We sell network gear to offices and small data rooms, and our customers are moving from copper to fibre. We need a managed 1U rack switch with sixteen SFP+ ports.

1. Ports: sixteen at 10 Gbit/s on the front, to INF-8074i, with link and traffic shown at each. Modules are changed live and must hold against a 90 N pull.
2. Also on the front: two RJ45 jacks (console and management), status lamps, and a reset that nobody presses by accident.
3. Rack: 19-inch, 1U. Face 482.6 mm wide, holes 465.1 x 31.75 mm, opening 450 mm, height pitch 44.45 mm. It hangs from the front posts only, with up to 20 N of cords at its rear.
4. At most 250 mm deep behind the posts' face, cords aside, and at most 3.5 kg.
5. Mains 100 to 240 V, at most 50 W. Two feeds; traffic continues if either fails.
6. Our stock cords must stay in under a 30 N tug and come off without tools. Their C13 plug is 24 mm wide, ends 26 mm behind the inlet's flange and has a 13 mm round strain relief.
7. The switch chip is chosen: 27 mm square, 2.6 mm high with a 24 mm lid, 15 W, lid at 100 °C at most.
8. Full traffic in room air at 35 °C; silent at light traffic.
9. Safety to IEC 62368-1, with mains parts still covered when the case is open. Emissions to class A.
10. An installer replaces the whole unit from the front with a screwdriver.
11. 20,000 a year, at a works cost of 250 euros or less.

We have presses, brakes, laser cutting, welding, machining, injection moulding, powder coating, board assembly and final assembly. Regular suppliers cover castings, extrusions, springs and wire forms, plating, rubber, turned parts, cable sets and catalogue electronics.

The designer's answer:

**1. What the rack, the cords and the heat ask**

- The front posts carry everything. With 3 kg centred about 120 mm back and 20 N of cords at 225 mm, the moment is 29 x 0.12 + 20 x 0.225 = 8 N·m, or 4 N·m for each side.
- The chip gives 15 W at one spot. With 44 W drawn from the mains, the other 29 W is spread over supplies, modules and regulators.
- Silence at light traffic means that the chip can't depend on a fan, save where neighbours in the rack cut off its air.

**2. One row of ports, in four blocks**

Two rows of eight, back to back, would save width. But the board would stand at mid-height, with cages pressed on from both sides, and their 2.2 mm pins would meet in a 1.6 mm board. One row fits: three pitches of 65 plus a cage of 57.25 make 252 mm of a 443 mm case. It also leaves the panel above free for lamp windows and air slots.

One cage for all sixteen would leave no place for board screws among the ports. Four cages leave gaps of 7.75 mm, which take an M3 pan head of 5.6. The chip sits 5 mm off the middle of the row, so that the fast pairs stay short.

**3. Getting 15 W out without a fan**

A sink on the chip, inside the case, would need the fans all the time. Instead, two 6 mm heat pipes run from a cold plate to a finned sink outside the rear wall, where room air rises between upright fins.

- The sink is 160 wide, 42 high and 34 deep, with 24 fins. Their sides give 48 x 28 x 42 = 56,400 mm². At an estimated 6 W/m²K the rise is 15 / (0.0564 x 6) = 44 K.
- The gap pad, 24 mm square and squeezed to 0.8, adds 15 x 0.0008 / (6 x 0.000576) = 3.5 K. Pipes and solder add a few more, so I expect a lid near 90 °C.
- Four springs under shoulder screws press the plate down with an estimated 43 N. The shoulders set the squeeze, not the fitter.
- The sink's screw holes are 4.2 for M3. It is tightened last, at the height where the chip holds it.

Two 40 mm fans serve the other 29 W, which at a 15 K rise needs 29 / (1.2 x 1005 x 15) = 0.0016 m³/s. Once the chip controls them, they run only when the unit is warm. Air enters at the front and both sides and leaves at the rear.

**4. Two feeds at this price**

Slide-in supplies would each need a housing, a latch and a mating connector. The brief asks for traffic to survive a lost feed, not for a supply to be changed live, so the cost target decides for two bought open-frame units of 60 W. Either one carries the whole load. Diodes on the board join their 24 V outputs.

A zinc-coated steel cover of 0.8 mm closes the mains room when the lid is off. A 0.5 mm polycarbonate film lies under the supplies.

**5. A case that hangs by its front**

Tray and lid are galvanised steel, 1.0 mm. That is about 0.22 m² of sheet, or 1.7 kg. Sheet of 1.5 would add about 0.9 kg and bring the unit to 3.8 kg, over the limit. Tapped collars give M3 screws 2 mm of thread in the 1 mm walls.

The panel wraps 14.5 mm over the top and sides. Tongues of panel and lid hook under each other, so the lid needs five screws of its own and none is on the front. The ears' four rear screws pass through it too, so the ears come off before the lid.

The ears are 2 mm steel. Each rack screw sees 4,000 / 31.75 = 126 N, 9 mm out from the ear's flank. On half the ear's height that gives 126 x 9.05 / (21.8 x 2² / 6) = 78 MPa. Ears of 1 mm would see about 350 MPa and bend.

**6. Cages that hold a module and keep noise in**

- Shell and dividers are 304 strip, 0.25 mm. The floor is spring-hard 301, because each port's latch tongue is cut from it. Pressed down 1 mm, a tongue sees about 280 MPa, at which soft 304 would stay bent.
- A 90 N pull runs through the two 1 mm strips beside the latch opening: 90 / (2 x 1 x 0.25) = 180 MPa of tension. The tongue's rise adds bending, so the hold needs a test.
- Press-fit pins have shoulders that hold the floor 0.3 mm off the board, clear of its tracks.
- Spring fingers on all four sides of each cage's mouth touch the rim of the panel's window.
- The board starts 17.5 mm behind the panel under the cages, so tongues and lower fingers move freely.

**7. Cords that stay in**

A 1.4 mm stainless wire swings over each plug. Its throat of 12 snaps over the 13 mm strain relief, and it comes off by hand. It suits the stock cord only.

**8. How each family is made**

- Tray, lid, ears and cover: stamped and bent. This asks for one thickness per piece, bend reliefs and holes clear of bends. Tray, lid and ears are powder coated, with earth points masked.
- Cage pieces: stamped from strip, joined by laser spots, then nickel plated as a whole so that pins and fingers make contact.
- Light pipes: moulded in clear polycarbonate, eight channels in one piece.
- Sink: extruded, sawn, milled. Cold plate: blanked and milled. Both are nickel plated, so that the pipes can be soldered in.
- Retainers: bent on a wire former, with one radius at all corners. Plate springs: wound from 0.8 mm stainless wire. Liner: cut with a steel-rule die.
- Main board: six layers, 1.6 mm, parts reflowed, then cages pressed on.
- Bought: connectors, stacked jack, lamps, reset switch, chip, pad, pipes, fans, supplies, inlets, grommet, leads and fasteners.

**9. Order of assembly**

1. Build, weld and plate the cages. Populate the board, press the cages on and stake the light pipes.
2. Clinch standoffs and studs into the tray.
3. Lower the board in behind its place, slide it forward into the windows and screw it down.
4. Snap in the inlets; fit earth leads, liner and supplies. Plug in the mains leads, fit the grommet into the cover, pass the 24 V leads through it and close the cover. A split grommet, to go round the leads afterwards, isn't in the model yet.
5. Solder the pipes to plate and sink, and stick on the pad. Lower this cooler in; tighten the sprung screws, then the sink's.
6. Fit the fans and plug the fan and 24 V leads into the board.
7. Slide the lid forward and drive its five screws. Spring in the retainers and add the ears.

**10. Check against the brief**

1. Ports: sixteen, with two lamp windows each. Speed, live change of modules and the 90 N hold: to be tested. The memory bus and the regulators' control lines are still to be routed. The connector's slot height must be checked against its supplier's drawing.
2. Jacks and lamps: met. Reset: to be tested. Its button ends only 0.4 mm inside a 3.8 mm hole, so a firm fingertip may still press it. The button must end deeper, where only a pin reaches it.
3. Rack: face and holes met; the body with ears is 447 wide. The case is 44 high, but a retainer passes 52 on its way up and rests at 48.6. Let down without a plug, it hangs about 7 below the case. **Missed** there: between deep neighbours it can't be parked up or down. It must swing sideways instead, on upright pivots; lugs, hold and the lid's lip, which is in the upper lugs' way, are to be worked out anew. Hanging load: 78 MPa in the ears; the whole case is to be tested.
4. Depth 225 with a retainer at its furthest, mass 2.97 kg: met as drawn. Fin grid, sink fan and new retainers must keep within the 25 mm and 0.5 kg that are left.
5. Power: either supply's 60 W covers the 44 W. The limit of 50 W isn't shown, as no sum stands behind the 44 W yet: the modules' ratings and the supplies' losses must be added up, and the draw measured at full traffic. If 44 W holds, 6 W are left for the sink fan. Changeover to be tested.
6. Cords: to be tested. Other plugs may not fit.
7. Chip lid: near 90 °C by estimate, to be tested. Deep neighbours above and below would choke the fins. There the sink needs a fan that starts only when the chip is hot and, as that may happen at light traffic, turns too slowly to be heard; its place and the fins' shape are to be worked out.
8. Full traffic at 35 °C, and silence: to be tested, both also between deep neighbours. The fans run at full speed at start-up, until the chip takes control.
9. Mains parts covered with the lid off: to be tested. The cover closes the room, but the grommet's 16 mm bore holds only four thin leads and may admit a finger. A split one must close round the leads once their plugs are through. At 35 + 44 = 79 °C the fins can burn a hand that reaches for the cords: they need a plastic grid, whose cost in air is to be tested. Safety and emissions: to be tested.
10. Replacement from the front: partly missed. Four rack screws free the unit there, but the cords must first be taken off at the rear. Can the buyer leave them enough slack to come forward with the unit? A failed fan or supply also means taking the unit out.
11. Cost: not costed. Parts and work must be priced at 20,000 a year, against the 250 euros, before release. Bought open-frame supplies, stamped sheet and one moulding for eight light channels serve it.

**11. Open points**

The model that follows doesn't have these yet:

- Needed before release: fin grid, split grommet, sideways retainer, sink fan, deeper reset button, the board's missing tracks.
- Also before release: the sum of the power drawn, the costing, and the buyer's answer on cord slack.

design.py (build123d, millimetres) builds the pieces and their assembly, and ends with product, the parts list, where each made piece names the folder of its shop programs. Its other words: bodies: what moves as one, the first standing still; joins: how the copies of a body hold; joints: a tree, each at 0 in the pose drawn; holds_by: the pair that keeps a setting, or hand, or load; flexible: thin and springy; cables: drawn only; order: each copy with the way it comes from, and how far; show: about six seconds of the product at work; stands: false if it is held, hung or bolted down; mounted: what a wall, door or bench holds; set: formed after fitting; limbs: a latch, tab or flap that bends as part of its piece; yearly: how many are made in a year; spec: the ratings, loads, sizes and flows of such a product; tools: tool points with their payload. Part 1 of 2:

FILE: design.py
import math

from build123d import *


# Case: x from the middle, y from the front face, z from the underside
W, D, H = 443, 191, 44
T = 1  # sheet of tray and lid, and its inside bend radius
BEND = 2 * T  # outside bend radius
PLAY, COATS = 0.4, 0.15  # between lapped sheets; two coats of powder take this much of it
SIDE, REAR = W / 2 - T - PLAY, D - T  # outer faces of the tray's walls
SIDE_H, REAR_H = H - T - 0.5, H - BEND  # and their tops; the lid slides in on the side walls
RETURN = 14.5  # the front panel wraps this far over top and sides
TONGUE_PITCH, TONGUE_L, RELIEF, JOGGLE = 58, 10, 1, 30  # tongues of return and lid hook under each other
TRAY_TONGUES, LID_TONGUES, LEAD_L, LEAD_DROP = (-2, 0, 2), (-3, -1, 1, 3), 3, 1.5  # their tips turn down as lead-ins
LIPS = [(83.8, W / 2 - BEND, 33.2), (36.4, 48.6, 34.6), (BEND - W / 2, -159.2, 33.2)]  # lid's rear lips: from, to, lower edge
CORNER_Z, CORNER_H = 26, 10  # tab of each side wall in a notch of the rear wall
LID_Z, LID_SCREW_X, LID_SCREW_Y = 38, (191.8, 96.7, -191.8), 94
DIMPLE_Y, DIMPLE_Z, DIMPLE_D = 42.5, 36.3, 2  # dimples bridge the play and earth the lid on bare zinc
M3, M3_CLEAR, COLLAR_H = 3, 3.4, 1  # tapped collars inside the walls
CSK_D, CSK_HOLE = 5.5, 4.2  # seat of the undercut countersunk screws
SIDE_VENT_Y, SIDE_VENT_Z, SIDE_VENT_PITCH, SIDE_VENT_AF = 49, 22, (6.8, 2.2), 3
FOOT_D, FOOT_H = 14, 0.8
FOOT_SEATS = [(x, y) for x in (-195, 195) for y in (20, 170)]  # for stick-on feet

# Rack ears: rack 19, 1U
RACK_W, RACK_H, RACK_HOLES, RACK_SLOT = 482.6, 43.6, (465.1, 31.75), (10, 7)
EAR_T, EAR_L = 2, 43.5
EAR_HOLES = [(y, H / 2 + z) for y in (9, 34) for z in (-12.5, 12.5)]

# Ports: SFP cage 14 x 8.95 x 48.8, four to a block
BLOCK_PITCH, PORT_PITCH, PORT_H, CAGE_L, CAGE_T, MOUTH_Y = 65, 14.25, 8.95, 48.8, 0.25, -1.5
BLOCK_X = [-180.7 + BLOCK_PITCH * k for k in range(4)]
PORT_X = [PORT_PITCH * (k - 1.5) for k in range(4)]
WALL_X = [PORT_PITCH * (k - 2) for k in range(5)]
CAGE_W, CAGE_H, FLOOR_L = 4 * PORT_PITCH + CAGE_T, PORT_H + 2 * CAGE_T, 37.5
PIN_Y, PIN_W, PIN_L, PIN_EYE, PIN_HOLE = (23, 29, 35, 44), 1.1, 2.2, (1.4, 0.3), 1  # press-fit pins that spring in at their eye
CAGE_LIFT, PIN_SHOULDER, PIN_PAD = 0.3, 1.6, 1.8  # the pins' shoulders stand on ground pads and hold the floor off the board's tracks and vias
REAR_PIN_X = [x + side * 5.4 for x in PORT_X for side in (-1, 1)]  # they earth the cage's rear wall
PINS = [(x, y) for x in WALL_X for y in PIN_Y] + [(x, CAGE_L - CAGE_T / 2) for x in REAR_PIN_X]
TAB_Y, TAB_W, SLOT_W = (18, 30, 42), 3, 0.4  # dividers' tabs in the roof
LATCH_W, LATCH_L, LATCH_SLIT, LATCH_EYE, LATCH_CATCH = 5, 17, 0.5, (3, 3.2), 2.2  # takes the SFP module's latch post
LATCH_RISE = 0.75  # INF-8074i: 8.3 at most from the tongue to the roof, so that it presses on a module of 8.5 wherever that lies
LATCH_LIP, LATCH_ROOM, LATCH_CUT = 1.1, 1.4, LATCH_W + 2 * LATCH_SLIT  # drop of the lead-in; depth and width of the tongue's room in the window
FINGER_T, FINGER_W, FINGER_L, FINGER_PITCH, FINGER_GAP, FINGER_PRESS = 0.12, 2.9, 9, 3.5, 0.95, 0.35  # spring fingers behind the panel, 0.35 N each
HARD_RADIUS = 4  # inside bend radius of tongues and fingers, in thicknesses of their hard strip
COMB_L, COMB_X = LATCH_L + 2.5, 4.6  # the fingers under the floor stand this far to each side of a tongue's middle
SOCKET_Y, SOCKET, SOCKET_SLOT = 38.4, (11.2, 9.2, 5.4), (9.4, 6, 1.3)  # SFP host connector
CARD_Z = CAGE_LIFT + CAGE_T + 2.75  # INF-8074i: middle of the card of a module that rests on the cage's floor, over the board
SOCKET_MID = MOUTH_Y + SOCKET_Y + SOCKET[1] / 2
LOCATOR_X, LOCATOR_D, LOCATOR_HOLE = (-4.8, 4.8), 1.45, 1.55  # its two posts, INF-8074i
GUIDE_X = [14.5 * (k - 1.5) + side * 4.9 for k in range(4) for side in (-1, 1)]  # light pipes of a block
GUIDE, GUIDE_Z, GUIDE_WINDOW, LED_Y = 2.4, 20.7, 3.2, 50.5
TIE_Y, POST_X = (16, 43.5), (PORT_X[0], PORT_X[3])  # ties and posts of the light pipes
PEG_D, PEG_HOLE, PEG_HEAD = 1.6, 1.8, 0.6  # heat-staked under the board

# Main board
STANDOFF_D, BOARD_Z, BOARD_T, BOARD_HOLE = 4.2, 5, 1.6, 3.2
TOP = BOARD_Z + BOARD_T
CAGE_Z = TOP + CAGE_LIFT
EDGE_Y = MOUTH_Y + COMB_L + 0.5  # latch tongues and lower fingers lie in front of the board
BOARD_OUTLINE = [(-217, EDGE_Y), (46, EDGE_Y), (46, 1.5), (83, 1.5), (83, 146), (-217, 146)]
BOARD_SCREWS = [(-208.5, 72), (-208.5, 140), (-148, 64), (-158, 124), (-18, 64), (-4, 124), (76, 24), (76, 140)]
BOARD_SCREWS += [(x - BLOCK_PITCH / 2, 28) for x in BLOCK_X] + [(BLOCK_X[-1] + BLOCK_PITCH / 2, 32)]  # on both sides of each cage

# Front panel
SLOT_X, SLOT_Z, SLOT_H, SLOT_SHORT, SLOT_WIDE, SLOT_PITCH, SLOT_LEAN = -26.4, 29.4, 10, 2.2, 2.3, 4.75, 20
JACK_X, JACK, JACK_GAP = 57.2, (16.8, 28, 25.4), 0.4
JACK_LAMP, JACK_LAMP_X, JACK_LAMP_Z, PLUG_Z = (2.8, 1.5, 1.8), 5.4, 10.2, 1.7  # link lamps and the plugs' floors, from the jack's middle
CONTACT_Y, CONTACT_BAR = 2.4, (8, 1, 1)  # the contacts are held in the body one by one
RESET_X, RESET_Z, LAMP_X, LAMP_D, LAMP_HOLE = 70.4, 10.7, 78.1, 3, 3.8
LAMP_Z = [10.4 + 5.08 * k for k in range(4)]

# Rear wall
INLET_X, INLET_Z, INLET_CUT, INLET_FLANGE = (187, 121.5), 21.5, (27.5, 20), (30.5, 22.5, 2.5)  # IEC C14
LUG_X, LUG_H, PIVOT_Y, PIVOT_HOLE = 16, 11, 194.5, 1.7
# The retainer suits the supplied cord, whose C13 body is 24 wide and ends 26 behind the flange; the saddle's throat of 12 snaps over its strain relief of 13
WIRE, WIRE_R, WIRE_END, LEG_X, LEG_L, LEAN = 1.4, 2.1, 19.8, 14.7, 26.5, 6
SADDLE_R, NECK_L, NECK_LEAN = 7.4, 4.6, 13
NECK_X = SADDLE_R * math.cos(math.radians(NECK_LEAN)) - NECK_L * math.sin(math.radians(NECK_LEAN))  # where shoulder and neck meet
FAN_X, FAN_Z, FAN, FAN_T, FAN_HOLES, FAN_BORE, FAN_HUB = (62.4, 22.2), H / 2, 40, 20, 32, 37.4, 22  # fan 40
FAN_SCREWS = [(x + way * end * FAN_HOLES / 2, FAN_Z + end * FAN_HOLES / 2) for x, way in zip(FAN_X, (1, -1)) for end in (-1, 1)]
CELL_PITCH, CELL_AF = 6, 5

# Cooler
SINK_X, SINK_W, SINK_H, SINK_D, SINK_BASE = -78, 160, 42, 34, 6
SINK_Z = SIDE_H - SINK_H  # its top is level with the side walls, clear of the lid
FINS, FIN_PITCH, FIN_ROOT, FIN_TIP, END_FIN = 24, 6.7, 1.9, 1.3, 2
SINK_SCREWS = [(side * 74.65, H / 2 + z) for side in (-1, 1) for z in (-12.3, 12.3)]
SINK_HOLE = 4.2  # 0.6 of float each way: the sink is screwed fast at the height where the chip holds it
SINK_GAP, SILL = 138, 7  # opening in the rear wall for the pipes
CHIP_Y, CHIP, CHIP_LID, CHIP_H = 90, 27, 24, 2.6  # switch chip
PAD_T = 0.8  # the gap pad as the springs squeeze it; it takes up the tilt that the pipes give the plate
PLATE, PLATE_T, ARM, ARM_R, PLATE_HOLE = 42, 6, 28, 5, 5.6
PLATE_SCREWS = [(SINK_X + x, CHIP_Y + y) for x in (-ARM, ARM) for y in (-ARM, ARM)]
PIPE_D, PIPE_X, PIPE_R, PIPE_END, GROOVE_D = 6, 5.5, 18, 65, 6.35
PLATE_Z = TOP + CHIP_H + PAD_T
PIPE_Z = PLATE_Z + PLATE_T
SHOULDER_D, SHOULDER_L, SPRING_D, SPRING_WIRE = 5, 17, 7.3, 0.8
SPRING_L = TOP + SHOULDER_L - PIPE_Z

# Supplies
PSU_Y, PSU_Z, PSU, PSU_HOLES = 100, 8, (50.8, 101.6), (44.5, 95.3)
PSU_SCREWS = [(x + i * PSU_HOLES[0] / 2, PSU_Y + j * PSU_HOLES[1] / 2) for x in INLET_X for i in (-1, 1) for j in (-1, 1)]
COVER_X, COVER_Y, COVER_H, COVER_T, COVER_FOOT = (88, 217.5), (41, REAR - T), 41.3, 0.8, 12
COVER_STUDS = [(110, 34), (200, 34)]
COVER_TAB_X, COVER_TAB, COVER_SCREW_Z = (154, 210), (12, 9.5), 36.3  # screwed to the rear wall, under the lid's lip
BUSH_X, BUSH_Z, BUSH_D, BUSH_BORE = 154, 24, 20, 16  # the DC plugs pass through it
LINER_T, EARTH = 0.5, (154, 172)
M4, WASHER_T, TERMINAL_T, NUT_H = 4, 0.5, 0.75, 3.2
EARTH_Z = [T + WASHER_T + k * (TERMINAL_T + WASHER_T + NUT_H) for k in range(2)]  # each earth lead has its own lock washer and nut
DC_PLUGS, FAN_PLUGS = [(75, 72), (75, 90)], [(-10, 139), (-24, 139)]

UP = (Align.CENTER, Align.CENTER, Align.MIN)
DOWN = (Align.CENTER, Align.CENTER, Align.MAX)
BACK = (Align.CENTER, Align.MIN, Align.MIN)


def across(y):
    """The plane at y with local x and y along x and z; its normal points to the front."""
    return Plane.XZ.offset(-y)


def strip(plane, width, *middle, t=T, radius=1):
    """Sheet along a middle line, half its width to each side of the plane; the inside radius is in thicknesses."""
    points = [Vector(point) for point in middle]
    ways = [(b - a).normalized() for a, b in zip(points, points[1:])]
    with BuildPart() as bent:
        with BuildSketch(plane):
            with BuildLine():
                for side in (Vector(0, 0, t / 2), Vector(0, 0, -t / 2)):
                    at = points[0] + side.cross(ways[0])
                    for corner, before, after in zip(points[1:], ways, ways[1:]):
                        setback = (radius + 0.5) * t * math.tan(math.radians(before.get_angle(after) / 2))
                        straight = Line(at, corner - before * setback + side.cross(before))
                        at = corner + after * setback + side.cross(after)
                        TangentArc(straight @ 1, at, tangent=before)
                    Line(at, points[-1] + side.cross(ways[-1]))
                for end in (0, -1):
                    Line(points[end] + side.cross(ways[end]), points[end] - side.cross(ways[end]))
            make_face()
        extrude(amount=width / 2, both=True)
    return bent.part


def embossed(sheet, places, d, h):
    """Each place lies on the hollow face, its z through the sheet."""
    with BuildPart() as formed:
        add(sheet)
        with Locations(*places):
            with Locations((0, 0, T)):
                Cone(d / 2 + h, d / 2, h, align=UP)
            Cone(d / 2 + h, d / 2, h, align=UP, mode=Mode.SUBTRACT)
    return formed.part


def tongue_dimples(places, way):
    return [Pos((k + side / 4) * TONGUE_PITCH, RETURN + way * (TONGUE_L - LEAD_L) / 2, H - 2 * T - PLAY) for k in places for side in (-1, 1)]


def with_tongues(panel, places, way):
    """Joggled tongues at the seam between return and lid, pointing rearward (1) or forward (-1)."""
    z, drop = H - T / 2, T + PLAY
    ramp = drop / math.tan(math.radians(JOGGLE))
    with BuildPart() as joggled:
        add(panel)
        for x in [k * TONGUE_PITCH for k in places]:
            with Locations((x, RETURN, z)):
                Box(TONGUE_PITCH + RELIEF, 2 * ramp + 2, T, mode=Mode.SUBTRACT)
            steps = [(-ramp - 2, z), (-ramp, z), (0, z - drop), (TONGUE_L - LEAD_L, z - drop), (TONGUE_L, z - drop - LEAD_DROP)]
            add(strip(Plane.YZ.offset(x), TONGUE_PITCH - RELIEF, *[(RETURN + way * y, height) for y, height in steps]))
    return embossed(joggled.part, tongue_dimples(places, way), DIMPLE_D, PLAY)


def honeycomb(places, af):
    with BuildSketch() as cells:
        with Locations(*places):
            RegularPolygon(af / 2, 6, major_radius=False)
    return cells.sketch


def side_vents():
    along, up = SIDE_VENT_PITCH
    return honeycomb([(SIDE_VENT_Y + k * along / 2, SIDE_VENT_Z + row * up) for row in range(-2, 3) for k in range(row % 2, 33, 2)], SIDE_VENT_AF)


def fan_grille():
    with BuildSketch() as grille:
        column = CELL_PITCH * math.cos(math.radians(30))
        add(honeycomb([(i * column, (j - (6 - abs(i)) / 2) * CELL_PITCH) for i in range(-3, 4) for j in range(7 - abs(i))], CELL_AF))
        Circle(FAN_BORE / 2, mode=Mode.INTERSECT)
    return grille.sketch


def front_openings():
    lean, full, short = math.tan(math.radians(SLOT_LEAN)), SLOT_H, SLOT_SHORT
    # block, place in its row, and the heights of the corners: lower left, lower right, upper right, upper left
    slots = [(0, k, (0, 0, short, short)) for k in range(-1, 3)] + [(0, 3, (0, 0, full / 2, short))]
    slots += [(block, k, (0, 0, full, full)) for block in range(4) for k in range(0 if block else 4, 11)]
    slots += [(3, 11, (full / 2, full - short, full, full))] + [(3, k, (full - short, full - short, full, full)) for k in range(12, 18)]
    with BuildSketch() as openings:
        for block, k, heights in slots:
            x = BLOCK_X[block] + SLOT_X + k * SLOT_PITCH
            Polygon(*[(x + edge * SLOT_WIDE + h * lean, SLOT_Z + h) for edge, h in zip((0, 1, 1, 0), heights)], align=None)
        with Locations(*[(x, CAGE_Z + CAGE_H / 2) for x in BLOCK_X]):
            RectangleRounded(CAGE_W + 2 * FINGER_GAP, CAGE_H + 2 * FINGER_GAP, T / 2)
        with Locations(*[(x + port, CAGE_Z) for x in BLOCK_X for port in PORT_X]):
            RectangleRounded(LATCH_CUT, 2 * LATCH_ROOM, 0.4)
        with Locations(*[(x + guide, GUIDE_Z) for x in BLOCK_X for guide in GUIDE_X]):
            RectangleRounded(GUIDE_WINDOW, GUIDE_WINDOW, T / 2)
        with Locations((JACK_X, TOP + JACK[2] / 2)):
            RectangleRounded(JACK[0] + 2 * JACK_GAP, JACK[2] + 2 * JACK_GAP, T / 2)
        with Locations((RESET_X, RESET_Z), *[(LAMP_X, z) for z in LAMP_Z]):
            Circle(LAMP_HOLE / 2)
    return openings.sketch


def facing(at, normal):
    return Plane(at, z_dir=normal).location


# Screw places on the outer face of their sheet, z pointing outward
REAR_SEATS = [facing((x, D, LID_Z), (0, 1, 0)) for x in LID_SCREW_X]
LID_SEATS = REAR_SEATS + [facing((side * W / 2, LID_SCREW_Y, LID_Z), (side, 0, 0)) for side in (-1, 1)]
FAN_SEATS = [facing((x, REAR, z), (0, 1, 0)) for x, z in FAN_SCREWS]
COVER_SEATS = [facing((x, REAR, COVER_SCREW_Z), (0, 1, 0)) for x in COVER_TAB_X]
COVER_COLLARS = [seat * Pos(0, 0, -T) for seat in COVER_SEATS]
COLLARS = [facing((side * SIDE, y, z), (side, 0, 0)) for side in (-1, 1) for y, z in EAR_HOLES + [(LID_SCREW_Y, LID_Z)]]
COLLARS += [facing((x, REAR, z), (0, 1, 0)) for x, z in [(x, LID_Z) for x in LID_SCREW_X] + [(SINK_X + x, z) for x, z in SINK_SCREWS]]
EAR_SEATS = [facing((EAR_T, y, z - H / 2), (1, 0, 0)) for y, z in EAR_HOLES]
DIMPLES = [facing((side * W / 2, DIMPLE_Y, DIMPLE_Z), (-side, 0, 0)) for side in (-1, 1)]


def make_lug():
    """Bent out of the rear wall beside an inlet, about the height of the inlet's middle."""
    with BuildPart() as lug:
        add(strip(Plane.XY, LUG_H, (LUG_X + 4, REAR - T / 2), (LUG_X + T / 2, REAR - T / 2), (LUG_X + T / 2, PIVOT_Y - 2)))
        with BuildSketch(Plane.YZ.offset(LUG_X)):
            with Locations((PIVOT_Y - 2, 0)):
                Circle(LUG_H / 2)
                Rectangle(LUG_H, LUG_H, align=(Align.MIN, Align.CENTER), mode=Mode.INTERSECT)
            with Locations((PIVOT_Y, 0)):
                Circle(PIVOT_HOLE / 2, mode=Mode.SUBTRACT)
        extrude(amount=T)
    return lug.part


def make_tray():
    m = T / 2
    with BuildPart() as tray:
        add(with_tongues(strip(Plane.YZ, W - 2 * BEND, (m, H / 2), (m, H - m), (RETURN, H - m)), TRAY_TONGUES, 1))
        add(strip(Plane.YZ, 2 * (SIDE - BEND), (m, H / 2), (m, m), (REAR - m, m), (REAR - m, REAR_H)))
        add(strip(across(REAR / 2), REAR - 2 * BEND, (m - SIDE, SIDE_H), (m - SIDE, m), (SIDE - m, m), (SIDE - m, SIDE_H)))
        add(strip(Plane.XY.offset(H / 2), H - 2 * BEND, (m - W / 2, RETURN), (m - W / 2, m), (W / 2 - m, m), (W / 2 - m, RETURN)))
        with Locations(*[(side * (W / 2 - m - BEND), BEND, H - T) for side in (-1, 1)]):  # the return covers the side walls' tops
            Box(T + 2 * BEND, RETURN - BEND, T, align=BACK)
        with Locations((0, REAR - m, H / 2)):  # and the rear wall their ends
            Box(2 * SIDE, T, H - 2 * BEND)
        with Locations(*[(side * (SIDE - m), REAR, CORNER_Z) for side in (-1, 1)]):
            Box(T + 0.6, 2 * T, CORNER_H + 0.6, mode=Mode.SUBTRACT)
            Box(T, BEND, CORNER_H, align=(Align.CENTER, Align.MAX, Align.CENTER))
        with BuildSketch(across(REAR)):
            with Locations(*[(x, INLET_Z) for x in INLET_X]):
                RectangleRounded(*INLET_CUT, 1.5)
                RectangleRounded(2 * (LUG_X + BEND + RELIEF), LUG_H + 2 * RELIEF, m)
            with Locations((SINK_X, H)):
                RectangleRounded(SINK_GAP, 2 * (H - SILL), 3)
        extrude(amount=T, mode=Mode.SUBTRACT)
        with Locations(*[Location((x, 0, INLET_Z), (0, turn, 0)) for x in INLET_X for turn in (0, 180)]):
            add(make_lug())

        with Locations(*COLLARS):
            Cylinder((M3 + T) / 2, T + COLLAR_H, align=DOWN)
            Cylinder(M3 / 2, T + COLLAR_H, align=DOWN, mode=Mode.SUBTRACT)
        with Locations(*FAN_SEATS, *COVER_SEATS):
            CounterSinkHole(CSK_HOLE / 2, CSK_D / 2, T, 90)

        with BuildSketch(Plane.XY.offset(T)):
            with Locations(*BOARD_SCREWS, *PLATE_SCREWS, *PSU_SCREWS):
                Circle(STANDOFF_D / 2)
            with Locations(EARTH, *COVER_STUDS):
                Circle(M4 / 2)
        with BuildSketch(Plane.YZ.offset(T - W / 2), Plane.YZ.offset(W / 2)):
            with Locations(*EAR_HOLES[:2]):
                Circle(M3_CLEAR / 2)
        with BuildSketch(Plane.YZ.offset(T - SIDE), Plane.YZ.offset(SIDE)):
            add(side_vents())
        with BuildSketch(across(0)):
            add(front_openings())
        with BuildSketch(across(REAR - T)):
            with Locations(*[(x, FAN_Z) for x in FAN_X]):
                add(fan_grille())
        extrude(amount=-T, mode=Mode.SUBTRACT)
    return embossed(tray.part, FOOT_SEATS, FOOT_D, FOOT_H)


def make_lid():
    m, front, rear, hem = T / 2, RETURN + PLAY, D - BEND, 1.5
    with BuildPart() as lid:
        skirts = (m - W / 2, hem), (m - W / 2, H - m), (W / 2 - m, H - m), (W / 2 - m, hem)
        add(with_tongues(strip(across((front + rear) / 2), rear - front, *skirts), LID_TONGUES, -1))
        for left, right, low in LIPS:
            add(strip(Plane.YZ.offset((left + right) / 2), right - left, (rear - 1, H - m), (D - m, H - m), (D - m, low)))
        with BuildSketch(Plane.XY.offset(H)):  # roof over the heat sink's base
            with Locations((SINK_X, rear)):
                RectangleRounded(SINK_W, 2 * (REAR + SINK_BASE - rear), 2)
        extrude(amount=-T)
        with Locations(*LID_SEATS):
            CounterSinkHole(CSK_HOLE / 2, CSK_D / 2, T, 90)
        with BuildSketch(Plane.YZ.offset(T - W / 2), Plane.YZ.offset(W / 2)):
            add(side_vents())
            with Locations(*EAR_HOLES[2:]):
                Circle(M3_CLEAR / 2)
        extrude(amount=-T, mode=Mode.SUBTRACT)
    return embossed(lid.part, DIMPLES, DIMPLE_D, PLAY)

def make_ear():
    """The right ear, from the case's front corner at half its height; turned over it is the left one."""
    m, tip = EAR_T / 2, (RACK_W - W) / 2
    with BuildPart() as ear:
        add(strip(Plane.XY, RACK_H, (m, EAR_L), (m, m), (tip, m), t=EAR_T))
        fillet(ear.edges().filter_by(Axis.Y).group_by(Axis.X)[-1] + ear.edges().filter_by(Axis.X).group_by(Axis.Y)[-1], 2)
        with BuildSketch(across(0)):
            with Locations(*[((RACK_HOLES[0] - W) / 2, side * RACK_HOLES[1] / 2) for side in (-1, 1)]):
                SlotOverall(*RACK_SLOT)
        extrude(amount=-EAR_T, mode=Mode.SUBTRACT)
        with Locations(*EAR_SEATS):
            CounterSinkHole(CSK_HOLE / 2, CSK_D / 2, EAR_T, 90)
    return ear.part


def make_cover():
    """Closes the mains room against the tray's right and rear walls."""
    (left, right), (front, rear), m, bend = COVER_X, COVER_Y, COVER_T / 2, 2 * COVER_T
    top, foot = COVER_H - m, T + m
    with BuildPart() as cover:
        add(strip(across((front + rear) / 2), rear - front - 2 * bend, (left + m, T), (left + m, top), (right, top), t=COVER_T))
        add(strip(Plane.YZ.offset((left + bend + right) / 2), right - left - bend,
                  (front - COVER_FOOT, foot), (front + m, foot), (front + m, top), (front + 5, top), t=COVER_T))
        for x in COVER_TAB_X:
            add(strip(Plane.YZ.offset(x), COVER_TAB[0], (rear - 5, top), (rear - m, top), (rear - m, COVER_H - COVER_TAB[1]), t=COVER_T))
        with Locations(*COVER_COLLARS):
            Cylinder((M3 + COVER_T) / 2, COVER_T + COLLAR_H, align=DOWN)
            Cylinder(M3 / 2, COVER_T + COLLAR_H, align=DOWN, mode=Mode.SUBTRACT)
        with BuildSketch(Plane.YZ.offset(left)):
            add(honeycomb([(front + 11 + 6 * i, 9 + 7 * j + 3.5 * (i % 2)) for i in range(22) for j in range(4)], CELL_AF))
        extrude(amount=COVER_T, mode=Mode.SUBTRACT)
        with Locations(facing((BUSH_X, front, BUSH_Z), (0, -1, 0))):
            Hole(BUSH_D / 2, COVER_T)
        with Locations(*[(x, y, foot) for x, y in COVER_STUDS]):
            Hole((M4 + 0.8) / 2, COVER_T)
    return cover.part


def make_liner():
    with BuildPart() as liner:
        with BuildSketch():
            with Locations((sum(INLET_X) / 2, PSU_Y)):
                RectangleRounded(126, PSU[1] + 12, 3)
            with Locations(*PSU_SCREWS):
                Circle(STANDOFF_D / 2 + 0.4, mode=Mode.SUBTRACT)
        extrude(amount=LINER_T)
    return liner.part


def cage_pins(places=PIN_Y):
    with BuildSketch() as pins:
        for y in places:
            half = PIN_W / 2
            with Locations((y, -CAGE_LIFT)):
                Rectangle(PIN_SHOULDER, CAGE_LIFT + CAGE_T, align=(Align.CENTER, Align.MIN))
                Polygon((-half, 0), (-half, 0.5 - PIN_L), (-half / 2, -PIN_L), (half / 2, -PIN_L), (half, 0.5 - PIN_L), (half, 0), align=None)
                with Locations((0, -BOARD_T / 2)):
                    SlotOverall(*PIN_EYE, rotation=90, mode=Mode.SUBTRACT)
    return pins.sketch


def make_cage_shell():
    """Cage pieces have their origin on the floor's underside, in the middle of the mouth."""
    m, side, length = CAGE_T / 2, WALL_X[-1], CAGE_L - 2 * CAGE_T
    roof = CAGE_H - m
    with BuildPart() as shell:
        add(strip(across(length / 2), length, (-side, CAGE_T), (-side, roof), (side, roof), (side, CAGE_T), t=CAGE_T))
        add(strip(Plane.YZ, CAGE_W - 4 * CAGE_T, (length - 1, roof), (CAGE_L - m, roof), (CAGE_L - m, CAGE_T), t=CAGE_T))
        with BuildSketch(Plane.YZ.offset(-side), Plane.YZ.offset(side)):
            add(cage_pins())
        with BuildSketch(across(CAGE_L - m)):
            add(cage_pins(REAR_PIN_X))
        extrude(amount=m, both=True)
        with BuildSketch(Plane.XY.offset(CAGE_H)):
            with Locations(*[(x, y) for x in WALL_X[1:-1] for y in TAB_Y]):
                Rectangle(SLOT_W, TAB_W + 0.2)
            with Locations(*[(x, y) for x in PORT_X for y in (19, 26, 33, 40)]):
                Circle(1.4)  # vents
        extrude(amount=-CAGE_T, mode=Mode.SUBTRACT)
    return shell.part


def make_cage_divider():
    with BuildPart() as divider:
        with BuildSketch(Plane.YZ):
            with Locations((0, CAGE_T)):
                Rectangle(CAGE_L - 2 * CAGE_T, PORT_H, align=Align.MIN)
            with Locations(*[(y, CAGE_H) for y in TAB_Y]):
                RectangleRounded(TAB_W, 1.2, 0.3)
            add(cage_pins())
        extrude(amount=CAGE_T / 2, both=True)
    return divider.part


def make_cage_floor():
    m = CAGE_T / 2
    crest = m + LATCH_RISE
    with BuildPart() as floor:
        with BuildSketch():
            Rectangle(CAGE_W, FLOOR_L, align=(Align.CENTER, Align.MIN))
            with Locations(*[(x, y) for x in WALL_X for y in PIN_Y]):
                Rectangle(SLOT_W, PIN_SHOULDER + 0.2, mode=Mode.SUBTRACT)
            with Locations(*[(x, 0) for x in PORT_X]):
                Rectangle(LATCH_CUT, 2 * LATCH_L, mode=Mode.SUBTRACT)
        extrude(amount=CAGE_T)
        for x in PORT_X:  # spring tongue, bent up into the port, with a lead-in lip and an eye
            add(strip(Plane.YZ.offset(x), LATCH_W, (-0.7, crest - LATCH_LIP), (0.9, crest), (LATCH_L - 0.5, m), (LATCH_L, m), t=CAGE_T, radius=HARD_RADIUS))
            with Locations((x, LATCH_CATCH, 0)):
                Box(*LATCH_EYE, CAGE_T + LATCH_RISE, align=BACK, mode=Mode.SUBTRACT)
    return floor.part


def spring_finger():
    """Arched along z from the middle of its band's thickness, to press on the rim of the panel's window."""
    arch = [(0.1, 0.6), (T / 2 - MOUTH_Y, FINGER_GAP + FINGER_PRESS - FINGER_T), (FINGER_L - 0.8, 0), (FINGER_L, 0)]
    return strip(Plane.YZ, FINGER_W, *arch, t=FINGER_T, radius=HARD_RADIUS)


def make_cage_fingers():
    """A band of fingers over roof and sides."""
    m, root, band = FINGER_T / 2, FINGER_L, 4
    side, roof = CAGE_W / 2 + m, CAGE_H + m
    with BuildPart() as fingers:
        add(strip(across(root + band / 2), band, (-side, 1), (-side, roof), (side, roof), (side, 1), t=FINGER_T, radius=HARD_RADIUS))
        finger = spring_finger()
        with Locations(*[((k - 7.5) * FINGER_PITCH, 0, roof) for k in range(16)]):
            add(finger)
        with Locations(*[Location((way * side, 0, 1 + FINGER_W / 2 + k * FINGER_PITCH), (0, way * 90, 0)) for way in (-1, 1) for k in range(2)]):
            add(finger)
    return fingers.part


def make_floor_fingers():
    """A comb under the floor, with a finger on each side of each latch tongue"""
    with BuildPart() as comb:
        with BuildSketch():
            with Locations((0, FINGER_L)):
                Rectangle(CAGE_W, COMB_L - FINGER_L, align=(Align.CENTER, Align.MIN))
            with Locations(*[(x, 0) for x in PORT_X]):
                Rectangle(2 * COMB_X - FINGER_W, 2 * LATCH_L, mode=Mode.SUBTRACT)
        extrude(amount=-FINGER_T)
        finger = spring_finger()
        with Locations(*[Location((x + side * COMB_X, 0, -FINGER_T / 2), (0, 180, 0)) for x in PORT_X for side in (-1, 1)]):
            add(finger)
    return comb.part


def make_light_pipes(staked=True):
    """Eight channels, each with a 45 degree mirror over its lamp; x from the block's middle."""
    low, rear, draft = GUIDE_Z - GUIDE / 2, LED_Y + GUIDE / 2, 0.75
    under = Plane.XY.offset(low)
    with BuildPart() as pipes:
        with BuildSketch(*[Plane.YZ.offset(x) for x in GUIDE_X]):
            Polygon((0.2, low), (rear, low), (rear - GUIDE, low + GUIDE), (0.2, low + GUIDE), align=None)
        extrude(amount=GUIDE / 2, both=True)
        with BuildSketch(under):  # ties, and arms to the posts
            with Locations(*[(0, y) for y in TIE_Y]):
                Rectangle(2 * GUIDE_X[-1], 3)
            with Locations(*[(x, LED_Y - 3) for x in POST_X]):
                SlotCenterToCenter(6, 3, rotation=90)
        extrude(amount=1.6)
        with BuildSketch(under):  # legs over the lamps
            with Locations(*[(x, LED_Y) for x in GUIDE_X]):
                Rectangle(GUIDE, GUIDE)
        extrude(amount=TOP + 1.6 - low, taper=draft)
        with Locations(*[(x, LED_Y, TOP) for x in POST_X]):
            Cone(1.25, 1.5, low - TOP, align=UP)
            Cylinder(PEG_D / 2, BOARD_T + (0 if staked else 4 * PEG_HEAD), align=DOWN)
            if staked:
                with Locations((0, 0, -BOARD_T)):
                    Cylinder(PEG_D, PEG_HEAD, align=DOWN)
        with Locations(*[(x, TIE_Y[0], CAGE_Z + CAGE_H) for x in (PORT_X[0] + 2, PORT_X[3] - 2)]):
            Cone(0.9, 1, low - CAGE_Z - CAGE_H, align=UP)  # feet on the cage's roof
    return pipes.part


def sink_outline():
    """The extruded section: tapered fins between two thick end fins."""
    half = SINK_W / 2
    corners = [(-half, 0), (half, 0), (half, SINK_D), (half - END_FIN, SINK_D), (half - END_FIN, SINK_BASE)]
    for k in range(FINS - 2):
        x = ((FINS - 3) / 2 - k) * FIN_PITCH
        corners += [(x + FIN_ROOT / 2, SINK_BASE), (x + FIN_TIP / 2, SINK_D), (x - FIN_TIP / 2, SINK_D), (x - FIN_ROOT / 2, SINK_BASE)]
    return corners + [(END_FIN - half, SINK_BASE), (END_FIN - half, SINK_D), (-half, SINK_D)]


def make_heat_sink():
    """x from its middle, y from the face on the rear wall, z as in the case."""
    with BuildPart() as sink:
        with BuildSketch(Plane.XY.offset(SINK_Z)) as section:
            Polygon(*sink_outline(), align=None)
            fillet(section.vertices().group_by(Axis.Y)[1], 0.3)
            fillet(section.vertices().group_by(Axis.Y)[-1], 0.5)
        extrude(amount=SINK_H)
        with BuildSketch(Plane.XY.offset(PIPE_Z)):
            SlotCenterToCenter(2 * PIPE_END, GROOVE_D)
            split(bisect_by=Plane.XZ)
        revolve(axis=Axis((0, 0, PIPE_Z), (1, 0, 0)), mode=Mode.SUBTRACT)
        with BuildSketch(across(0)):
            with Locations(*SINK_SCREWS):
                Circle(SINK_HOLE / 2)
        extrude(amount=-SINK_BASE, mode=Mode.SUBTRACT)
    return sink.part


def make_cold_plate():
    with BuildPart() as plate:
        with BuildSketch() as outline:
            Rectangle(PLATE, PLATE)
            for turn in (45, -45):
                SlotCenterToCenter(2 * ARM * math.sqrt(2), 2 * ARM_R, rotation=turn)
            fillet([v for v in outline.vertices() if max(abs(v.X), abs(v.Y)) < PLATE / 2 + 1], 15)
            with GridLocations(2 * ARM, 2 * ARM, 2, 2):
                Circle(PLATE_HOLE / 2, mode=Mode.SUBTRACT)
        extrude(amount=PLATE_T)
        with Locations(*[Location((x, 0, PLATE_T), (90, 0, 0)) for x in (-PIPE_X, PIPE_X)]):
            Cylinder(GROOVE_D / 2, 2 * ARM, mode=Mode.SUBTRACT)
    return plate.part


def make_spring():
    with BuildPart() as spring:
        Cylinder(SPRING_D / 2, SPRING_L, align=UP)
        Hole(SPRING_D / 2 - SPRING_WIRE)
    return spring.part


def make_retainer():
    """x along the pivot, the legs along z; the saddle snaps over the cord behind the plug."""
    sin, cos = math.sin(math.radians(NECK_LEAN)), math.cos(math.radians(NECK_LEAN))
    wide, deep = SADDLE_R * cos, NECK_L * cos
    with BuildPart() as retainer:
        with BuildLine() as path:
            for side in (-1, 1):
                corners = [(WIRE_END, 0, 0), (LEG_X, 0, 0), (LEG_X, 0, LEG_L), (NECK_X, 0, LEG_L), (wide, -deep, LEG_L)]
                FilletPolyline(*[(side * x, y, z) for x, y, z in corners], radius=WIRE_R)
            ThreePointArc((-wide, -deep, LEG_L), (0, -deep - SADDLE_R * (1 + sin), LEG_L), (wide, -deep, LEG_L))
        with BuildSketch(Plane.YZ.offset(-WIRE_END)):
            Circle(WIRE / 2)
        sweep(path=path.wire())
    return retainer.part


CAGE_PINS = [(block + x, MOUTH_Y + y) for block in BLOCK_X for x, y in PINS]
LOCATORS = [(block + port + x, SOCKET_MID) for block in BLOCK_X for port in PORT_X for x in LOCATOR_X]
PEGS = [(x + post, LED_Y) for x in BLOCK_X for post in POST_X]


def make_board():
    with BuildPart() as board:
        with BuildSketch() as outline:
            Polygon(*BOARD_OUTLINE, align=None)
            fillet(outline.vertices(), 1)
            for places, d in ((BOARD_SCREWS + PLATE_SCREWS, BOARD_HOLE), (CAGE_PINS, PIN_HOLE), (LOCATORS, LOCATOR_HOLE), (PEGS, PEG_HOLE)):
                with Locations(*places):
                    Circle(d / 2, mode=Mode.SUBTRACT)
        extrude(amount=BOARD_T)
    return board.part


# Bought parts


def make_heat_pipe():
    """From the cold plate to the sink, where it turns outward; turned over it is the other one."""
    start = CHIP_Y - PLATE / 2 - 3
    with BuildPart() as pipe:
        with BuildLine() as path:
            FilletPolyline((PIPE_X, start), (PIPE_X, REAR), (PIPE_END, REAR), radius=PIPE_R)
        with BuildSketch(across(start)):
            with Locations((PIPE_X, 0)):
                Circle(PIPE_D / 2)
        sweep(path=path.wire())
        with Locations(facing((PIPE_X, start, 0), (0, -1, 0))):
            Cone(PIPE_D / 2, 1, 5, align=UP)  # sealed tip
    return pipe.part


def make_chip():
    with BuildPart() as chip:
        Box(CHIP, CHIP, 1.4, align=UP)
        Box(CHIP_LID, CHIP_LID, CHIP_H, align=UP)
    return chip.part


def make_gap_pad():
    with BuildPart() as pad:
        Box(CHIP_LID, CHIP_LID, PAD_T, align=UP)
    return pad.part


def make_socket():
    with BuildPart() as socket:
        Box(*SOCKET, align=BACK)
        with Locations((0, 0, CARD_Z - SOCKET_SLOT[2] / 2)):
            Box(*SOCKET_SLOT, align=BACK, mode=Mode.SUBTRACT)
        chamfer(socket.faces().sort_by(Axis.Y)[0].inner_wires()[0].edges(), 0.4)
        with Locations(*[(x, SOCKET[1] / 2) for x in LOCATOR_X]):
            Cylinder(LOCATOR_D / 2, 1.2, align=DOWN)
    return socket.part


def make_jack_body():
    """Two RJ45 jacks 11.9 x 6.8, latches outward; origin in the middle of the shield's face."""
    depth, catch = 11.5, 2.4
    with BuildPart() as body:
        with Locations((0, 0.3, 0.3 - JACK[2] / 2)):
            Box(JACK[0] - 0.6, JACK[1] - 0.6, JACK[2] - 0.6, align=BACK)
        for turn in (0, 180):
            with Locations(Location((0, 0, 0), (0, turn, 0)) * Pos(0, 0, PLUG_Z)):
                Box(11.9, depth, 6.8, align=BACK, mode=Mode.SUBTRACT)
                Box(6.3, depth, 8.4, align=BACK, mode=Mode.SUBTRACT)
                Box(4.06, depth, 10, align=BACK, mode=Mode.SUBTRACT)
                with Locations((0, catch, 0)):  # room behind the catch
                    Box(6.3, depth - catch, 10, align=BACK, mode=Mode.SUBTRACT)
                with Locations((0, CONTACT_Y, -CONTACT_BAR[2])):
                    Box(*CONTACT_BAR, align=BACK, mode=Mode.SUBTRACT)
        with Locations((0, 0.3 + JACK_LAMP[1] / 2, 0)), Locations(*[(i * JACK_LAMP_X, 0, j * JACK_LAMP_Z) for i in (-1, 1) for j in (-1, 1)]):
            Box(*JACK_LAMP, mode=Mode.SUBTRACT)  # the console's two lamp windows stay empty
    return body.part


def make_jack_contacts():
    """Eight wires at 1.02 that rise from the floor of the upper port; turned over they are the lower port's."""
    with BuildPart() as contacts:
        with BuildSketch(*[Plane.YZ.offset(1.02 * (k - 3.5)) for k in range(8)]):
            Polygon((CONTACT_Y, PLUG_Z), (CONTACT_Y + CONTACT_BAR[1], PLUG_Z), (10, PLUG_Z + 2.6), (10, PLUG_Z + 3), align=None)
        extrude(amount=0.23, both=True)
        with Locations((0, CONTACT_Y, PLUG_Z - CONTACT_BAR[2])):
            Box(*CONTACT_BAR, align=BACK)
    return contacts.part


def make_jack_lamp():
    with BuildPart() as lamp:
        with Locations((0, 0.3 + JACK_LAMP[1] / 2, -JACK_LAMP_Z)):
            Box(*JACK_LAMP)
    return lamp.part


def make_jack_shield():
    with BuildPart() as shield:
        with Locations((0, 0, -JACK[2] / 2)):
            Box(*JACK, align=BACK)
        offset(amount=-0.3, kind=Kind.INTERSECTION, openings=shield.faces().sort_by(Axis.Z)[0])
        with Locations(*[Location((0, 0, 0), (0, turn, 0)) * Pos(0, 0, PLUG_Z - 0.3) for turn in (0, 180)]):
            Box(14.4, 0.3, 9.8, align=BACK, mode=Mode.SUBTRACT)
            Box(4.6, 0.3, 10.5, align=BACK, mode=Mode.SUBTRACT)
        # spring tabs on top and sides press on the rim of the panel's window
        tab = strip(Plane.YZ, 3, (0.3, -0.1), (2.8, 1.05), t=0.15)
        with Locations(*[(x, 0, JACK[2] / 2) for x in (-4, 4)], *[Location((way * JACK[0] / 2, 0, z), (0, way * 90, 0)) for way in (-1, 1) for z in (-8.5, 0, 8.5)]):
            add(tab)
    return shield.part


def make_lamp_holder():
    with BuildPart() as holder:
        Box(4.8, 9, LAMP_Z[-1] + 2.6 - TOP, align=BACK)
        with Locations(*[facing((0, 0, z - TOP), (0, -1, 0)) for z in LAMP_Z]):
            Hole(LAMP_D / 2, 2)
    return holder.part


def make_lamp():
    with BuildPart() as lamp:
        Cylinder(LAMP_D / 2, 5, align=UP)
        fillet(lamp.edges().sort_by(Axis.Z)[-1], 1.4)
    return lamp.part


def make_reset_switch():
    with BuildPart() as switch:
        Box(7.2, 4, 7.4, align=BACK)
        with Locations(facing((0, 0, RESET_Z - TOP), (0, -1, 0))):
            Hole(1.5, 1.25)
    return switch.part


def make_reset_button():
    with BuildPart() as button:
        Cylinder(1.45, 3.6, align=UP)
    return button.part


def make_inlet():
    """IEC C14; the flange's back lies on z = 0, the cord comes from +z, earth is at +y."""
    face, floor, back = INLET_FLANGE[2], INLET_FLANGE[2] - 17, -17
    with BuildPart() as inlet:
        with BuildSketch():
            RectangleRounded(*INLET_FLANGE[:2], 4)
        extrude(amount=face)
        with BuildSketch():
            RectangleRounded(INLET_CUT[0] - 0.3, INLET_CUT[1] - 0.3, 2)
        extrude(amount=back)
        with BuildSketch(Plane.XY.offset(face)) as recess:
            Rectangle(24.25, 16.3)
            chamfer(recess.vertices().group_by(Axis.Y)[-1], 4.5)
        extrude(amount=floor - face, mode=Mode.SUBTRACT)
        for x, y, length in ((-7, -2, 12), (7, -2, 12), (0, 2, 15)):  # earth makes first
            with Locations((x, y, floor)):
                Box(2, 4, length, align=UP)
            with Locations((x, y, back)):
                Box(0.8, 6.3, 8, align=DOWN)
        for side in (-1, 1):  # snaps behind the coated wall
            with BuildSketch(Plane.YZ):
                edge = INLET_CUT[1] / 2
                Polygon((side * (edge - 0.5), -T - COATS), (side * (edge + 0.6), -T - COATS), (side * (edge - 0.5), -7), align=None)
            extrude(amount=4, both=True)
    return inlet.part


def make_fan_frame():
    """Ribbed frame, its screw holes closed all along; the outlet face lies on z = 0."""
    with BuildPart() as frame:
        with BuildSketch():
            RectangleRounded(FAN, FAN, 3.4)
            Circle(FAN_BORE / 2, mode=Mode.SUBTRACT)
            with GridLocations(FAN_HOLES, FAN_HOLES, 2, 2):
                Circle(1.7, mode=Mode.SUBTRACT)
        extrude(amount=FAN_T)
        Cylinder(FAN_HUB / 2, 2.5, align=UP)
        with PolarLocations(15, 3, 90):
            Box(8.5, 3, 2.5, align=UP)
    return frame.part

def make_fan_rotor():
    with BuildPart() as rotor:
        with BuildSketch(Plane.XY.offset(4)):
            with PolarLocations(14.2, 7):
                Rectangle(7.6, 1.4)
        for blade in rotor.pending_faces:
            add(Solid.extrude_linear_with_rotation(blade, (0, 0, 0), (0, 0, 14), 45))
        with Locations((0, 0, 2.7)):
            Cylinder(FAN_HUB / 2, FAN_T - 3.2, align=UP)
    return rotor.part


def make_supply():
    """Open frame, 2 x 4 inches; mains at +y, output at -y."""
    with BuildPart() as supply:
        Box(*PSU, 1.6, align=UP)
        with GridLocations(*PSU_HOLES, 2, 2):
            Hole(BOARD_HOLE / 2)
        with Locations((0, -8)):
            Box(28, 24, 25, align=UP)  # transformer
        with Locations((-10, 30)):
            Box(14, 12, 18, align=UP)  # filter choke
        with Locations((11, 20)):
            Cylinder(9, 26, align=UP)
        with Locations((-8, -31), (8, -31)):
            Cylinder(5, 20, align=UP)
        with Locations((0, 46), (0, -46)):
            Box(12, 7, 12, align=UP)  # plugs
    return supply.part


def make_plug(length, width, height):
    with BuildPart() as plug:
        Box(length, width, height, align=UP)
        fillet(plug.edges().filter_by(Axis.Z), 0.5)
    return plug.part


def make_bush():
    with BuildPart() as bush:
        with Locations((0, 0, -COVER_T / 2)):
            Cylinder(BUSH_D / 2 + 2, COVER_T + 3)
            Cylinder(BUSH_D, COVER_T, mode=Mode.SUBTRACT)
            Cylinder(BUSH_D / 2, COVER_T)
        Hole(BUSH_BORE / 2)
    return bush.part


def make_ring_terminal():
    with BuildPart() as terminal:
        with BuildSketch():
            Circle(4)
            Rectangle(9, 3.3, align=(Align.MIN, Align.CENTER))
            Circle(2.15, mode=Mode.SUBTRACT)
        extrude(amount=TERMINAL_T)
        with Locations(facing((7, 0, 1.65), (1, 0, 0))):
            Cylinder(1.65, 8, align=UP)
    return terminal.part


def make_ring(outer, inner, height, sides=0):
    """Standoff, washer or, with six sides, a nut."""
    with BuildPart() as ring:
        with BuildSketch():
            RegularPolygon(outer / 2, sides, major_radius=False) if sides else Circle(outer / 2)
            Circle(inner / 2, mode=Mode.SUBTRACT)
        extrude(amount=height)
    return ring.part


def make_stud(length):
    with BuildPart() as stud:
        Cylinder(M4 / 2, length, align=UP)
    return stud.part


def make_screw(head, length, d=M3):
    """The head's seat, or a countersunk head's top, lies on z = 0."""
    with BuildPart() as screw:
        Cylinder(d / 2, length, align=DOWN)
        chamfer(screw.edges().sort_by(Axis.Z)[0], 0.3)
        if head == "countersunk":
            Cone(CSK_D / 2 - 0.8, CSK_D / 2, 0.8, align=DOWN)
        elif head == "shoulder":
            Cylinder(SHOULDER_D / 2, SHOULDER_L, align=UP)
            with Locations((0, 0, SHOULDER_L)):
                Cylinder(4, 2.5, align=UP)
        else:
            Cylinder(*((2.75, 3) if head == "socket" else (2.8, 2.4)), align=UP)
            fillet(screw.edges().sort_by(Axis.Z)[-1], 0.3 if head == "socket" else 1.2)
        with BuildSketch(screw.faces().sort_by(Axis.Z)[-1]):
            if head == "socket":
                RegularPolygon(1.25, 6, major_radius=False)
            else:
                Rectangle(2.8, 0.7)
                Rectangle(0.7, 2.8)
        extrude(amount=-0.7 if head == "countersunk" else -1.5, mode=Mode.SUBTRACT)
    return screw.part


if __name__ == "__main__":
    cages = [Pos(x, MOUTH_Y, CAGE_Z) for x in BLOCK_X]
    ears = [Location((side * W / 2, 0, H / 2), (0, 90 - 90 * side, 0)) for side in (-1, 1)]
    fans = [Location((x, REAR - T, FAN_Z), (90, 0, 0)) for x in FAN_X]
    lamps = [facing((LAMP_X, 4, z), (0, -1, 0)) for z in LAMP_Z]
    jack = Pos(JACK_X, -0.5, TOP + JACK[2] / 2)
    shell, floor, divider, fingers, light_pipes = make_cage_shell(), make_cage_floor(), make_cage_divider(), make_cage_fingers(), make_light_pipes()
    floor_fingers, jack_contacts, jack_lamp = make_floor_fingers(), make_jack_contacts(), make_jack_lamp()
    washer, nut, cover_stud = make_ring(8, 4.3, WASHER_T), make_ring(7, M4, NUT_H, 6), make_stud(8)
    ear, retainer, spring, socket, lamp, pipe = make_ear(), make_retainer(), make_spring(), make_socket(), make_lamp(), make_heat_pipe()
    inlet, fan_frame, fan_rotor, supply, terminal = make_inlet(), make_fan_frame(), make_fan_rotor(), make_supply(), make_ring_terminal()
    standoff, tall_standoff = make_ring(STANDOFF_D, M3, BOARD_Z), make_ring(STANDOFF_D, M3, PSU_Z)
    dc_plug, fan_plug = make_plug(9.6, 11, 20), make_plug(10.2, 5.8, 13)
    case_screw, fan_screw, pan_screw = make_screw("countersunk", 6), make_screw("countersunk", 10, 3.9), make_screw("pan", 5)
    sink_screw, shoulder_screw = make_screw("socket", 10), make_screw("shoulder", 5.5)
    assembly = Compound(children=[
        Pos() * make_tray(),  # Tray-1
        Pos() * make_lid(),  # Lid-1
        *[place * ear for place in ears],  # Rack ear
        Pos(0, 0, BOARD_Z) * make_board(),  # Main board-1
        *[place * shell for place in cages],  # Cage shell
        *[place * floor for place in cages],  # Cage floor
        *[place * Pos(x, 0, 0) * divider for place in cages for x in WALL_X[1:-1]],  # Cage divider
        *[place * fingers for place in cages],  # Cage spring fingers
        *[place * floor_fingers for place in cages],  # Floor spring fingers
        *[place * Pos(x, SOCKET_Y, -CAGE_LIFT) * socket for place in cages for x in PORT_X],  # SFP connector
        *[Pos(x, 0, 0) * light_pipes for x in BLOCK_X],  # Light pipes
        jack * make_jack_body(),  # RJ45 jack-1
        jack * make_jack_shield(),  # Jack shield-1
        *[jack * Rot(0, turn, 0) * jack_contacts for turn in (0, 180)],  # Jack contacts
        jack * Pos(-JACK_LAMP_X, 0, 0) * jack_lamp,  # Link lamp-1
        jack * Pos(JACK_LAMP_X, 0, 0) * jack_lamp,  # Traffic lamp-1
        Pos(LAMP_X, 2, TOP) * make_lamp_holder(),  # Lamp holder-1
        *[place * lamp for place in lamps[:2]],  # Power lamp
        lamps[2] * lamp,  # Fault lamp-1
        lamps[3] * lamp,  # User lamp-1
        Pos(RESET_X, 3, TOP) * make_reset_switch(),  # Reset switch-1
        facing((RESET_X, 4, RESET_Z), (0, -1, 0)) * make_reset_button(),  # Reset button-1
        *[Pos(x, y, TOP) * dc_plug for x, y in DC_PLUGS],  # DC connector
        *[Pos(x, y, TOP) * fan_plug for x, y in FAN_PLUGS],  # Fan connector
        Pos(SINK_X, CHIP_Y, TOP) * make_chip(),  # Switch chip-1
        Pos(SINK_X, CHIP_Y, TOP + CHIP_H) * make_gap_pad(),  # Gap pad-1
        Pos(SINK_X, CHIP_Y, PLATE_Z) * make_cold_plate(),  # Cold plate-1
        *[Location((SINK_X, 0, PIPE_Z), (0, turn, 0)) * pipe for turn in (0, 180)],  # Heat pipe
        Pos(SINK_X, REAR, 0) * make_heat_sink(),  # Heat sink-1
        *[Pos(x, y, PIPE_Z) * spring for x, y in PLATE_SCREWS],  # Plate spring
        *[Pos(x, y, TOP) * shoulder_screw for x, y in PLATE_SCREWS],  # Shoulder screw
        *[facing((SINK_X + x, REAR + SINK_BASE, z), (0, 1, 0)) * sink_screw for x, z in SINK_SCREWS],  # Sink screw
        *[place * fan_frame for place in fans],  # Fan frame
        *[place * fan_rotor for place in fans],  # Fan rotor
        *[place * fan_screw for place in FAN_SEATS],  # Fan screw
        *[Plane((x, REAR, INLET_Z), (-1, 0, 0), (0, 1, 0)).location * inlet for x in INLET_X],  # Mains inlet
        *[Location((x, PIVOT_Y, INLET_Z), (LEAN, 0, 0)) * retainer for x in INLET_X],  # Cord retainer
        Pos(0, 0, T) * make_liner(),  # Liner-1
        *[Pos(x, PSU_Y, PSU_Z) * supply for x in INLET_X],  # Power supply
        Pos() * make_cover(),  # Supply cover-1
        facing((BUSH_X, COVER_Y[0], BUSH_Z), (0, -1, 0)) * make_bush(),  # Grommet-1
        Pos(*EARTH) * make_stud(12),  # Earth stud-1
        *[Pos(*EARTH, z) * washer for z in (T, *[z + TERMINAL_T for z in EARTH_Z])],  # Toothed washer
        *[Location((*EARTH, z), (0, 0, 180 * k)) * terminal for k, z in enumerate(EARTH_Z)],  # Earth terminal
        *[Pos(*EARTH, z + TERMINAL_T + WASHER_T) * nut for z in EARTH_Z],  # Earth nut
        *[Pos(x, y) * cover_stud for x, y in COVER_STUDS],  # Cover stud
        *[Pos(x, y, T + COVER_T) * washer for x, y in COVER_STUDS],  # Cover washer
        *[Pos(x, y, T + COVER_T + WASHER_T) * nut for x, y in COVER_STUDS],  # Cover nut
        *[Pos(x, y) * standoff for x, y in BOARD_SCREWS + PLATE_SCREWS],  # Standoff
        *[Pos(x, y) * tall_standoff for x, y in PSU_SCREWS],  # Supply standoff
        *[Pos(x, y, TOP) * pan_screw for x, y in BOARD_SCREWS],  # Board screw
        *[Pos(x, y, PSU_Z + 1.6) * pan_screw for x, y in PSU_SCREWS],  # Supply screw
        *[place * case_screw for place in COVER_SEATS],  # Cover screw
        *[place * case_screw for place in LID_SEATS],  # Lid screw
        *[place * seat * case_screw for place in ears for seat in EAR_SEATS],  # Ear screw
    ])


def copies(name, count):
    return [f"{name}-{k + 1}" for k in range(count)]


def put(names, way, travel):
    return {"put": names, "from": way, "travel": travel}


def screw(name, d, pitch, start, end):
    return {"bought": name, "material": "steel", "finish": "zinc steel", "threads": [{"male": True, "d": d, "pitch": pitch, "from": [0, 0, -start], "to": [0, 0, -end]}]}


def lead(finish, *points, d=1.8):
    return {"d": d, "finish": finish, "through": [["case", list(at), list(way)] for at, way in points]}


ABOVE, BELOW, FRONT, BEHIND, LEFT, RIGHT = (0, 0, 1), (0, 0, -1), (0, -1, 0), (0, 1, 0), (-1, 0, 0), (1, 0, 0)
LAMPS = copies("Power lamp", 2) + ["Fault lamp-1", "User lamp-1"]
JACK_PARTS = ["RJ45 jack-1", "Jack shield-1", "Link lamp-1", "Traffic lamp-1", *copies("Jack contacts", 2)]
CLINCHED = copies("Standoff", len(BOARD_SCREWS + PLATE_SCREWS)) + copies("Supply standoff", 8) + copies("Cover stud", 2) + ["Earth stud-1"]
WHITE, ZINC_SHEET = "#f1f1ee paint", "galvanised steel DX51D"
CAGE_STRIP, SPRING_STRIP = "stainless steel 304", "stainless spring steel 301"  # both austenitic, with no zinc to boil out of the laser spots
TOOTHED_WASHER = {"bought": "toothed lock washer DIN 6798 A 4.3", "material": "spring steel", "finish": "zinc steel", "grams": 0.1}
CASE_SCREW = screw("countersunk screw M3 x 6, undercut head, cross recess", M3, 0.5, 0.8, 6)
JACK_UNIT, LAMP_UNIT = "RJ45 jack, 2 x 1 stacked, shielded, with panel tabs and two LEDs", "LED indicator, four 3 mm lamps, right angle, 5 mA, red and green 2 V, blue 3 V"
RESET_UNIT, FAN_UNIT = "tactile switch 6 x 6, right angle, 1.6 N", "axial fan 40 x 40 x 20, 12 V 1.2 W 9 CFM 60 Pa"

cables = []  # the leads end in crimped contacts, at the inlets in insulated flag terminals
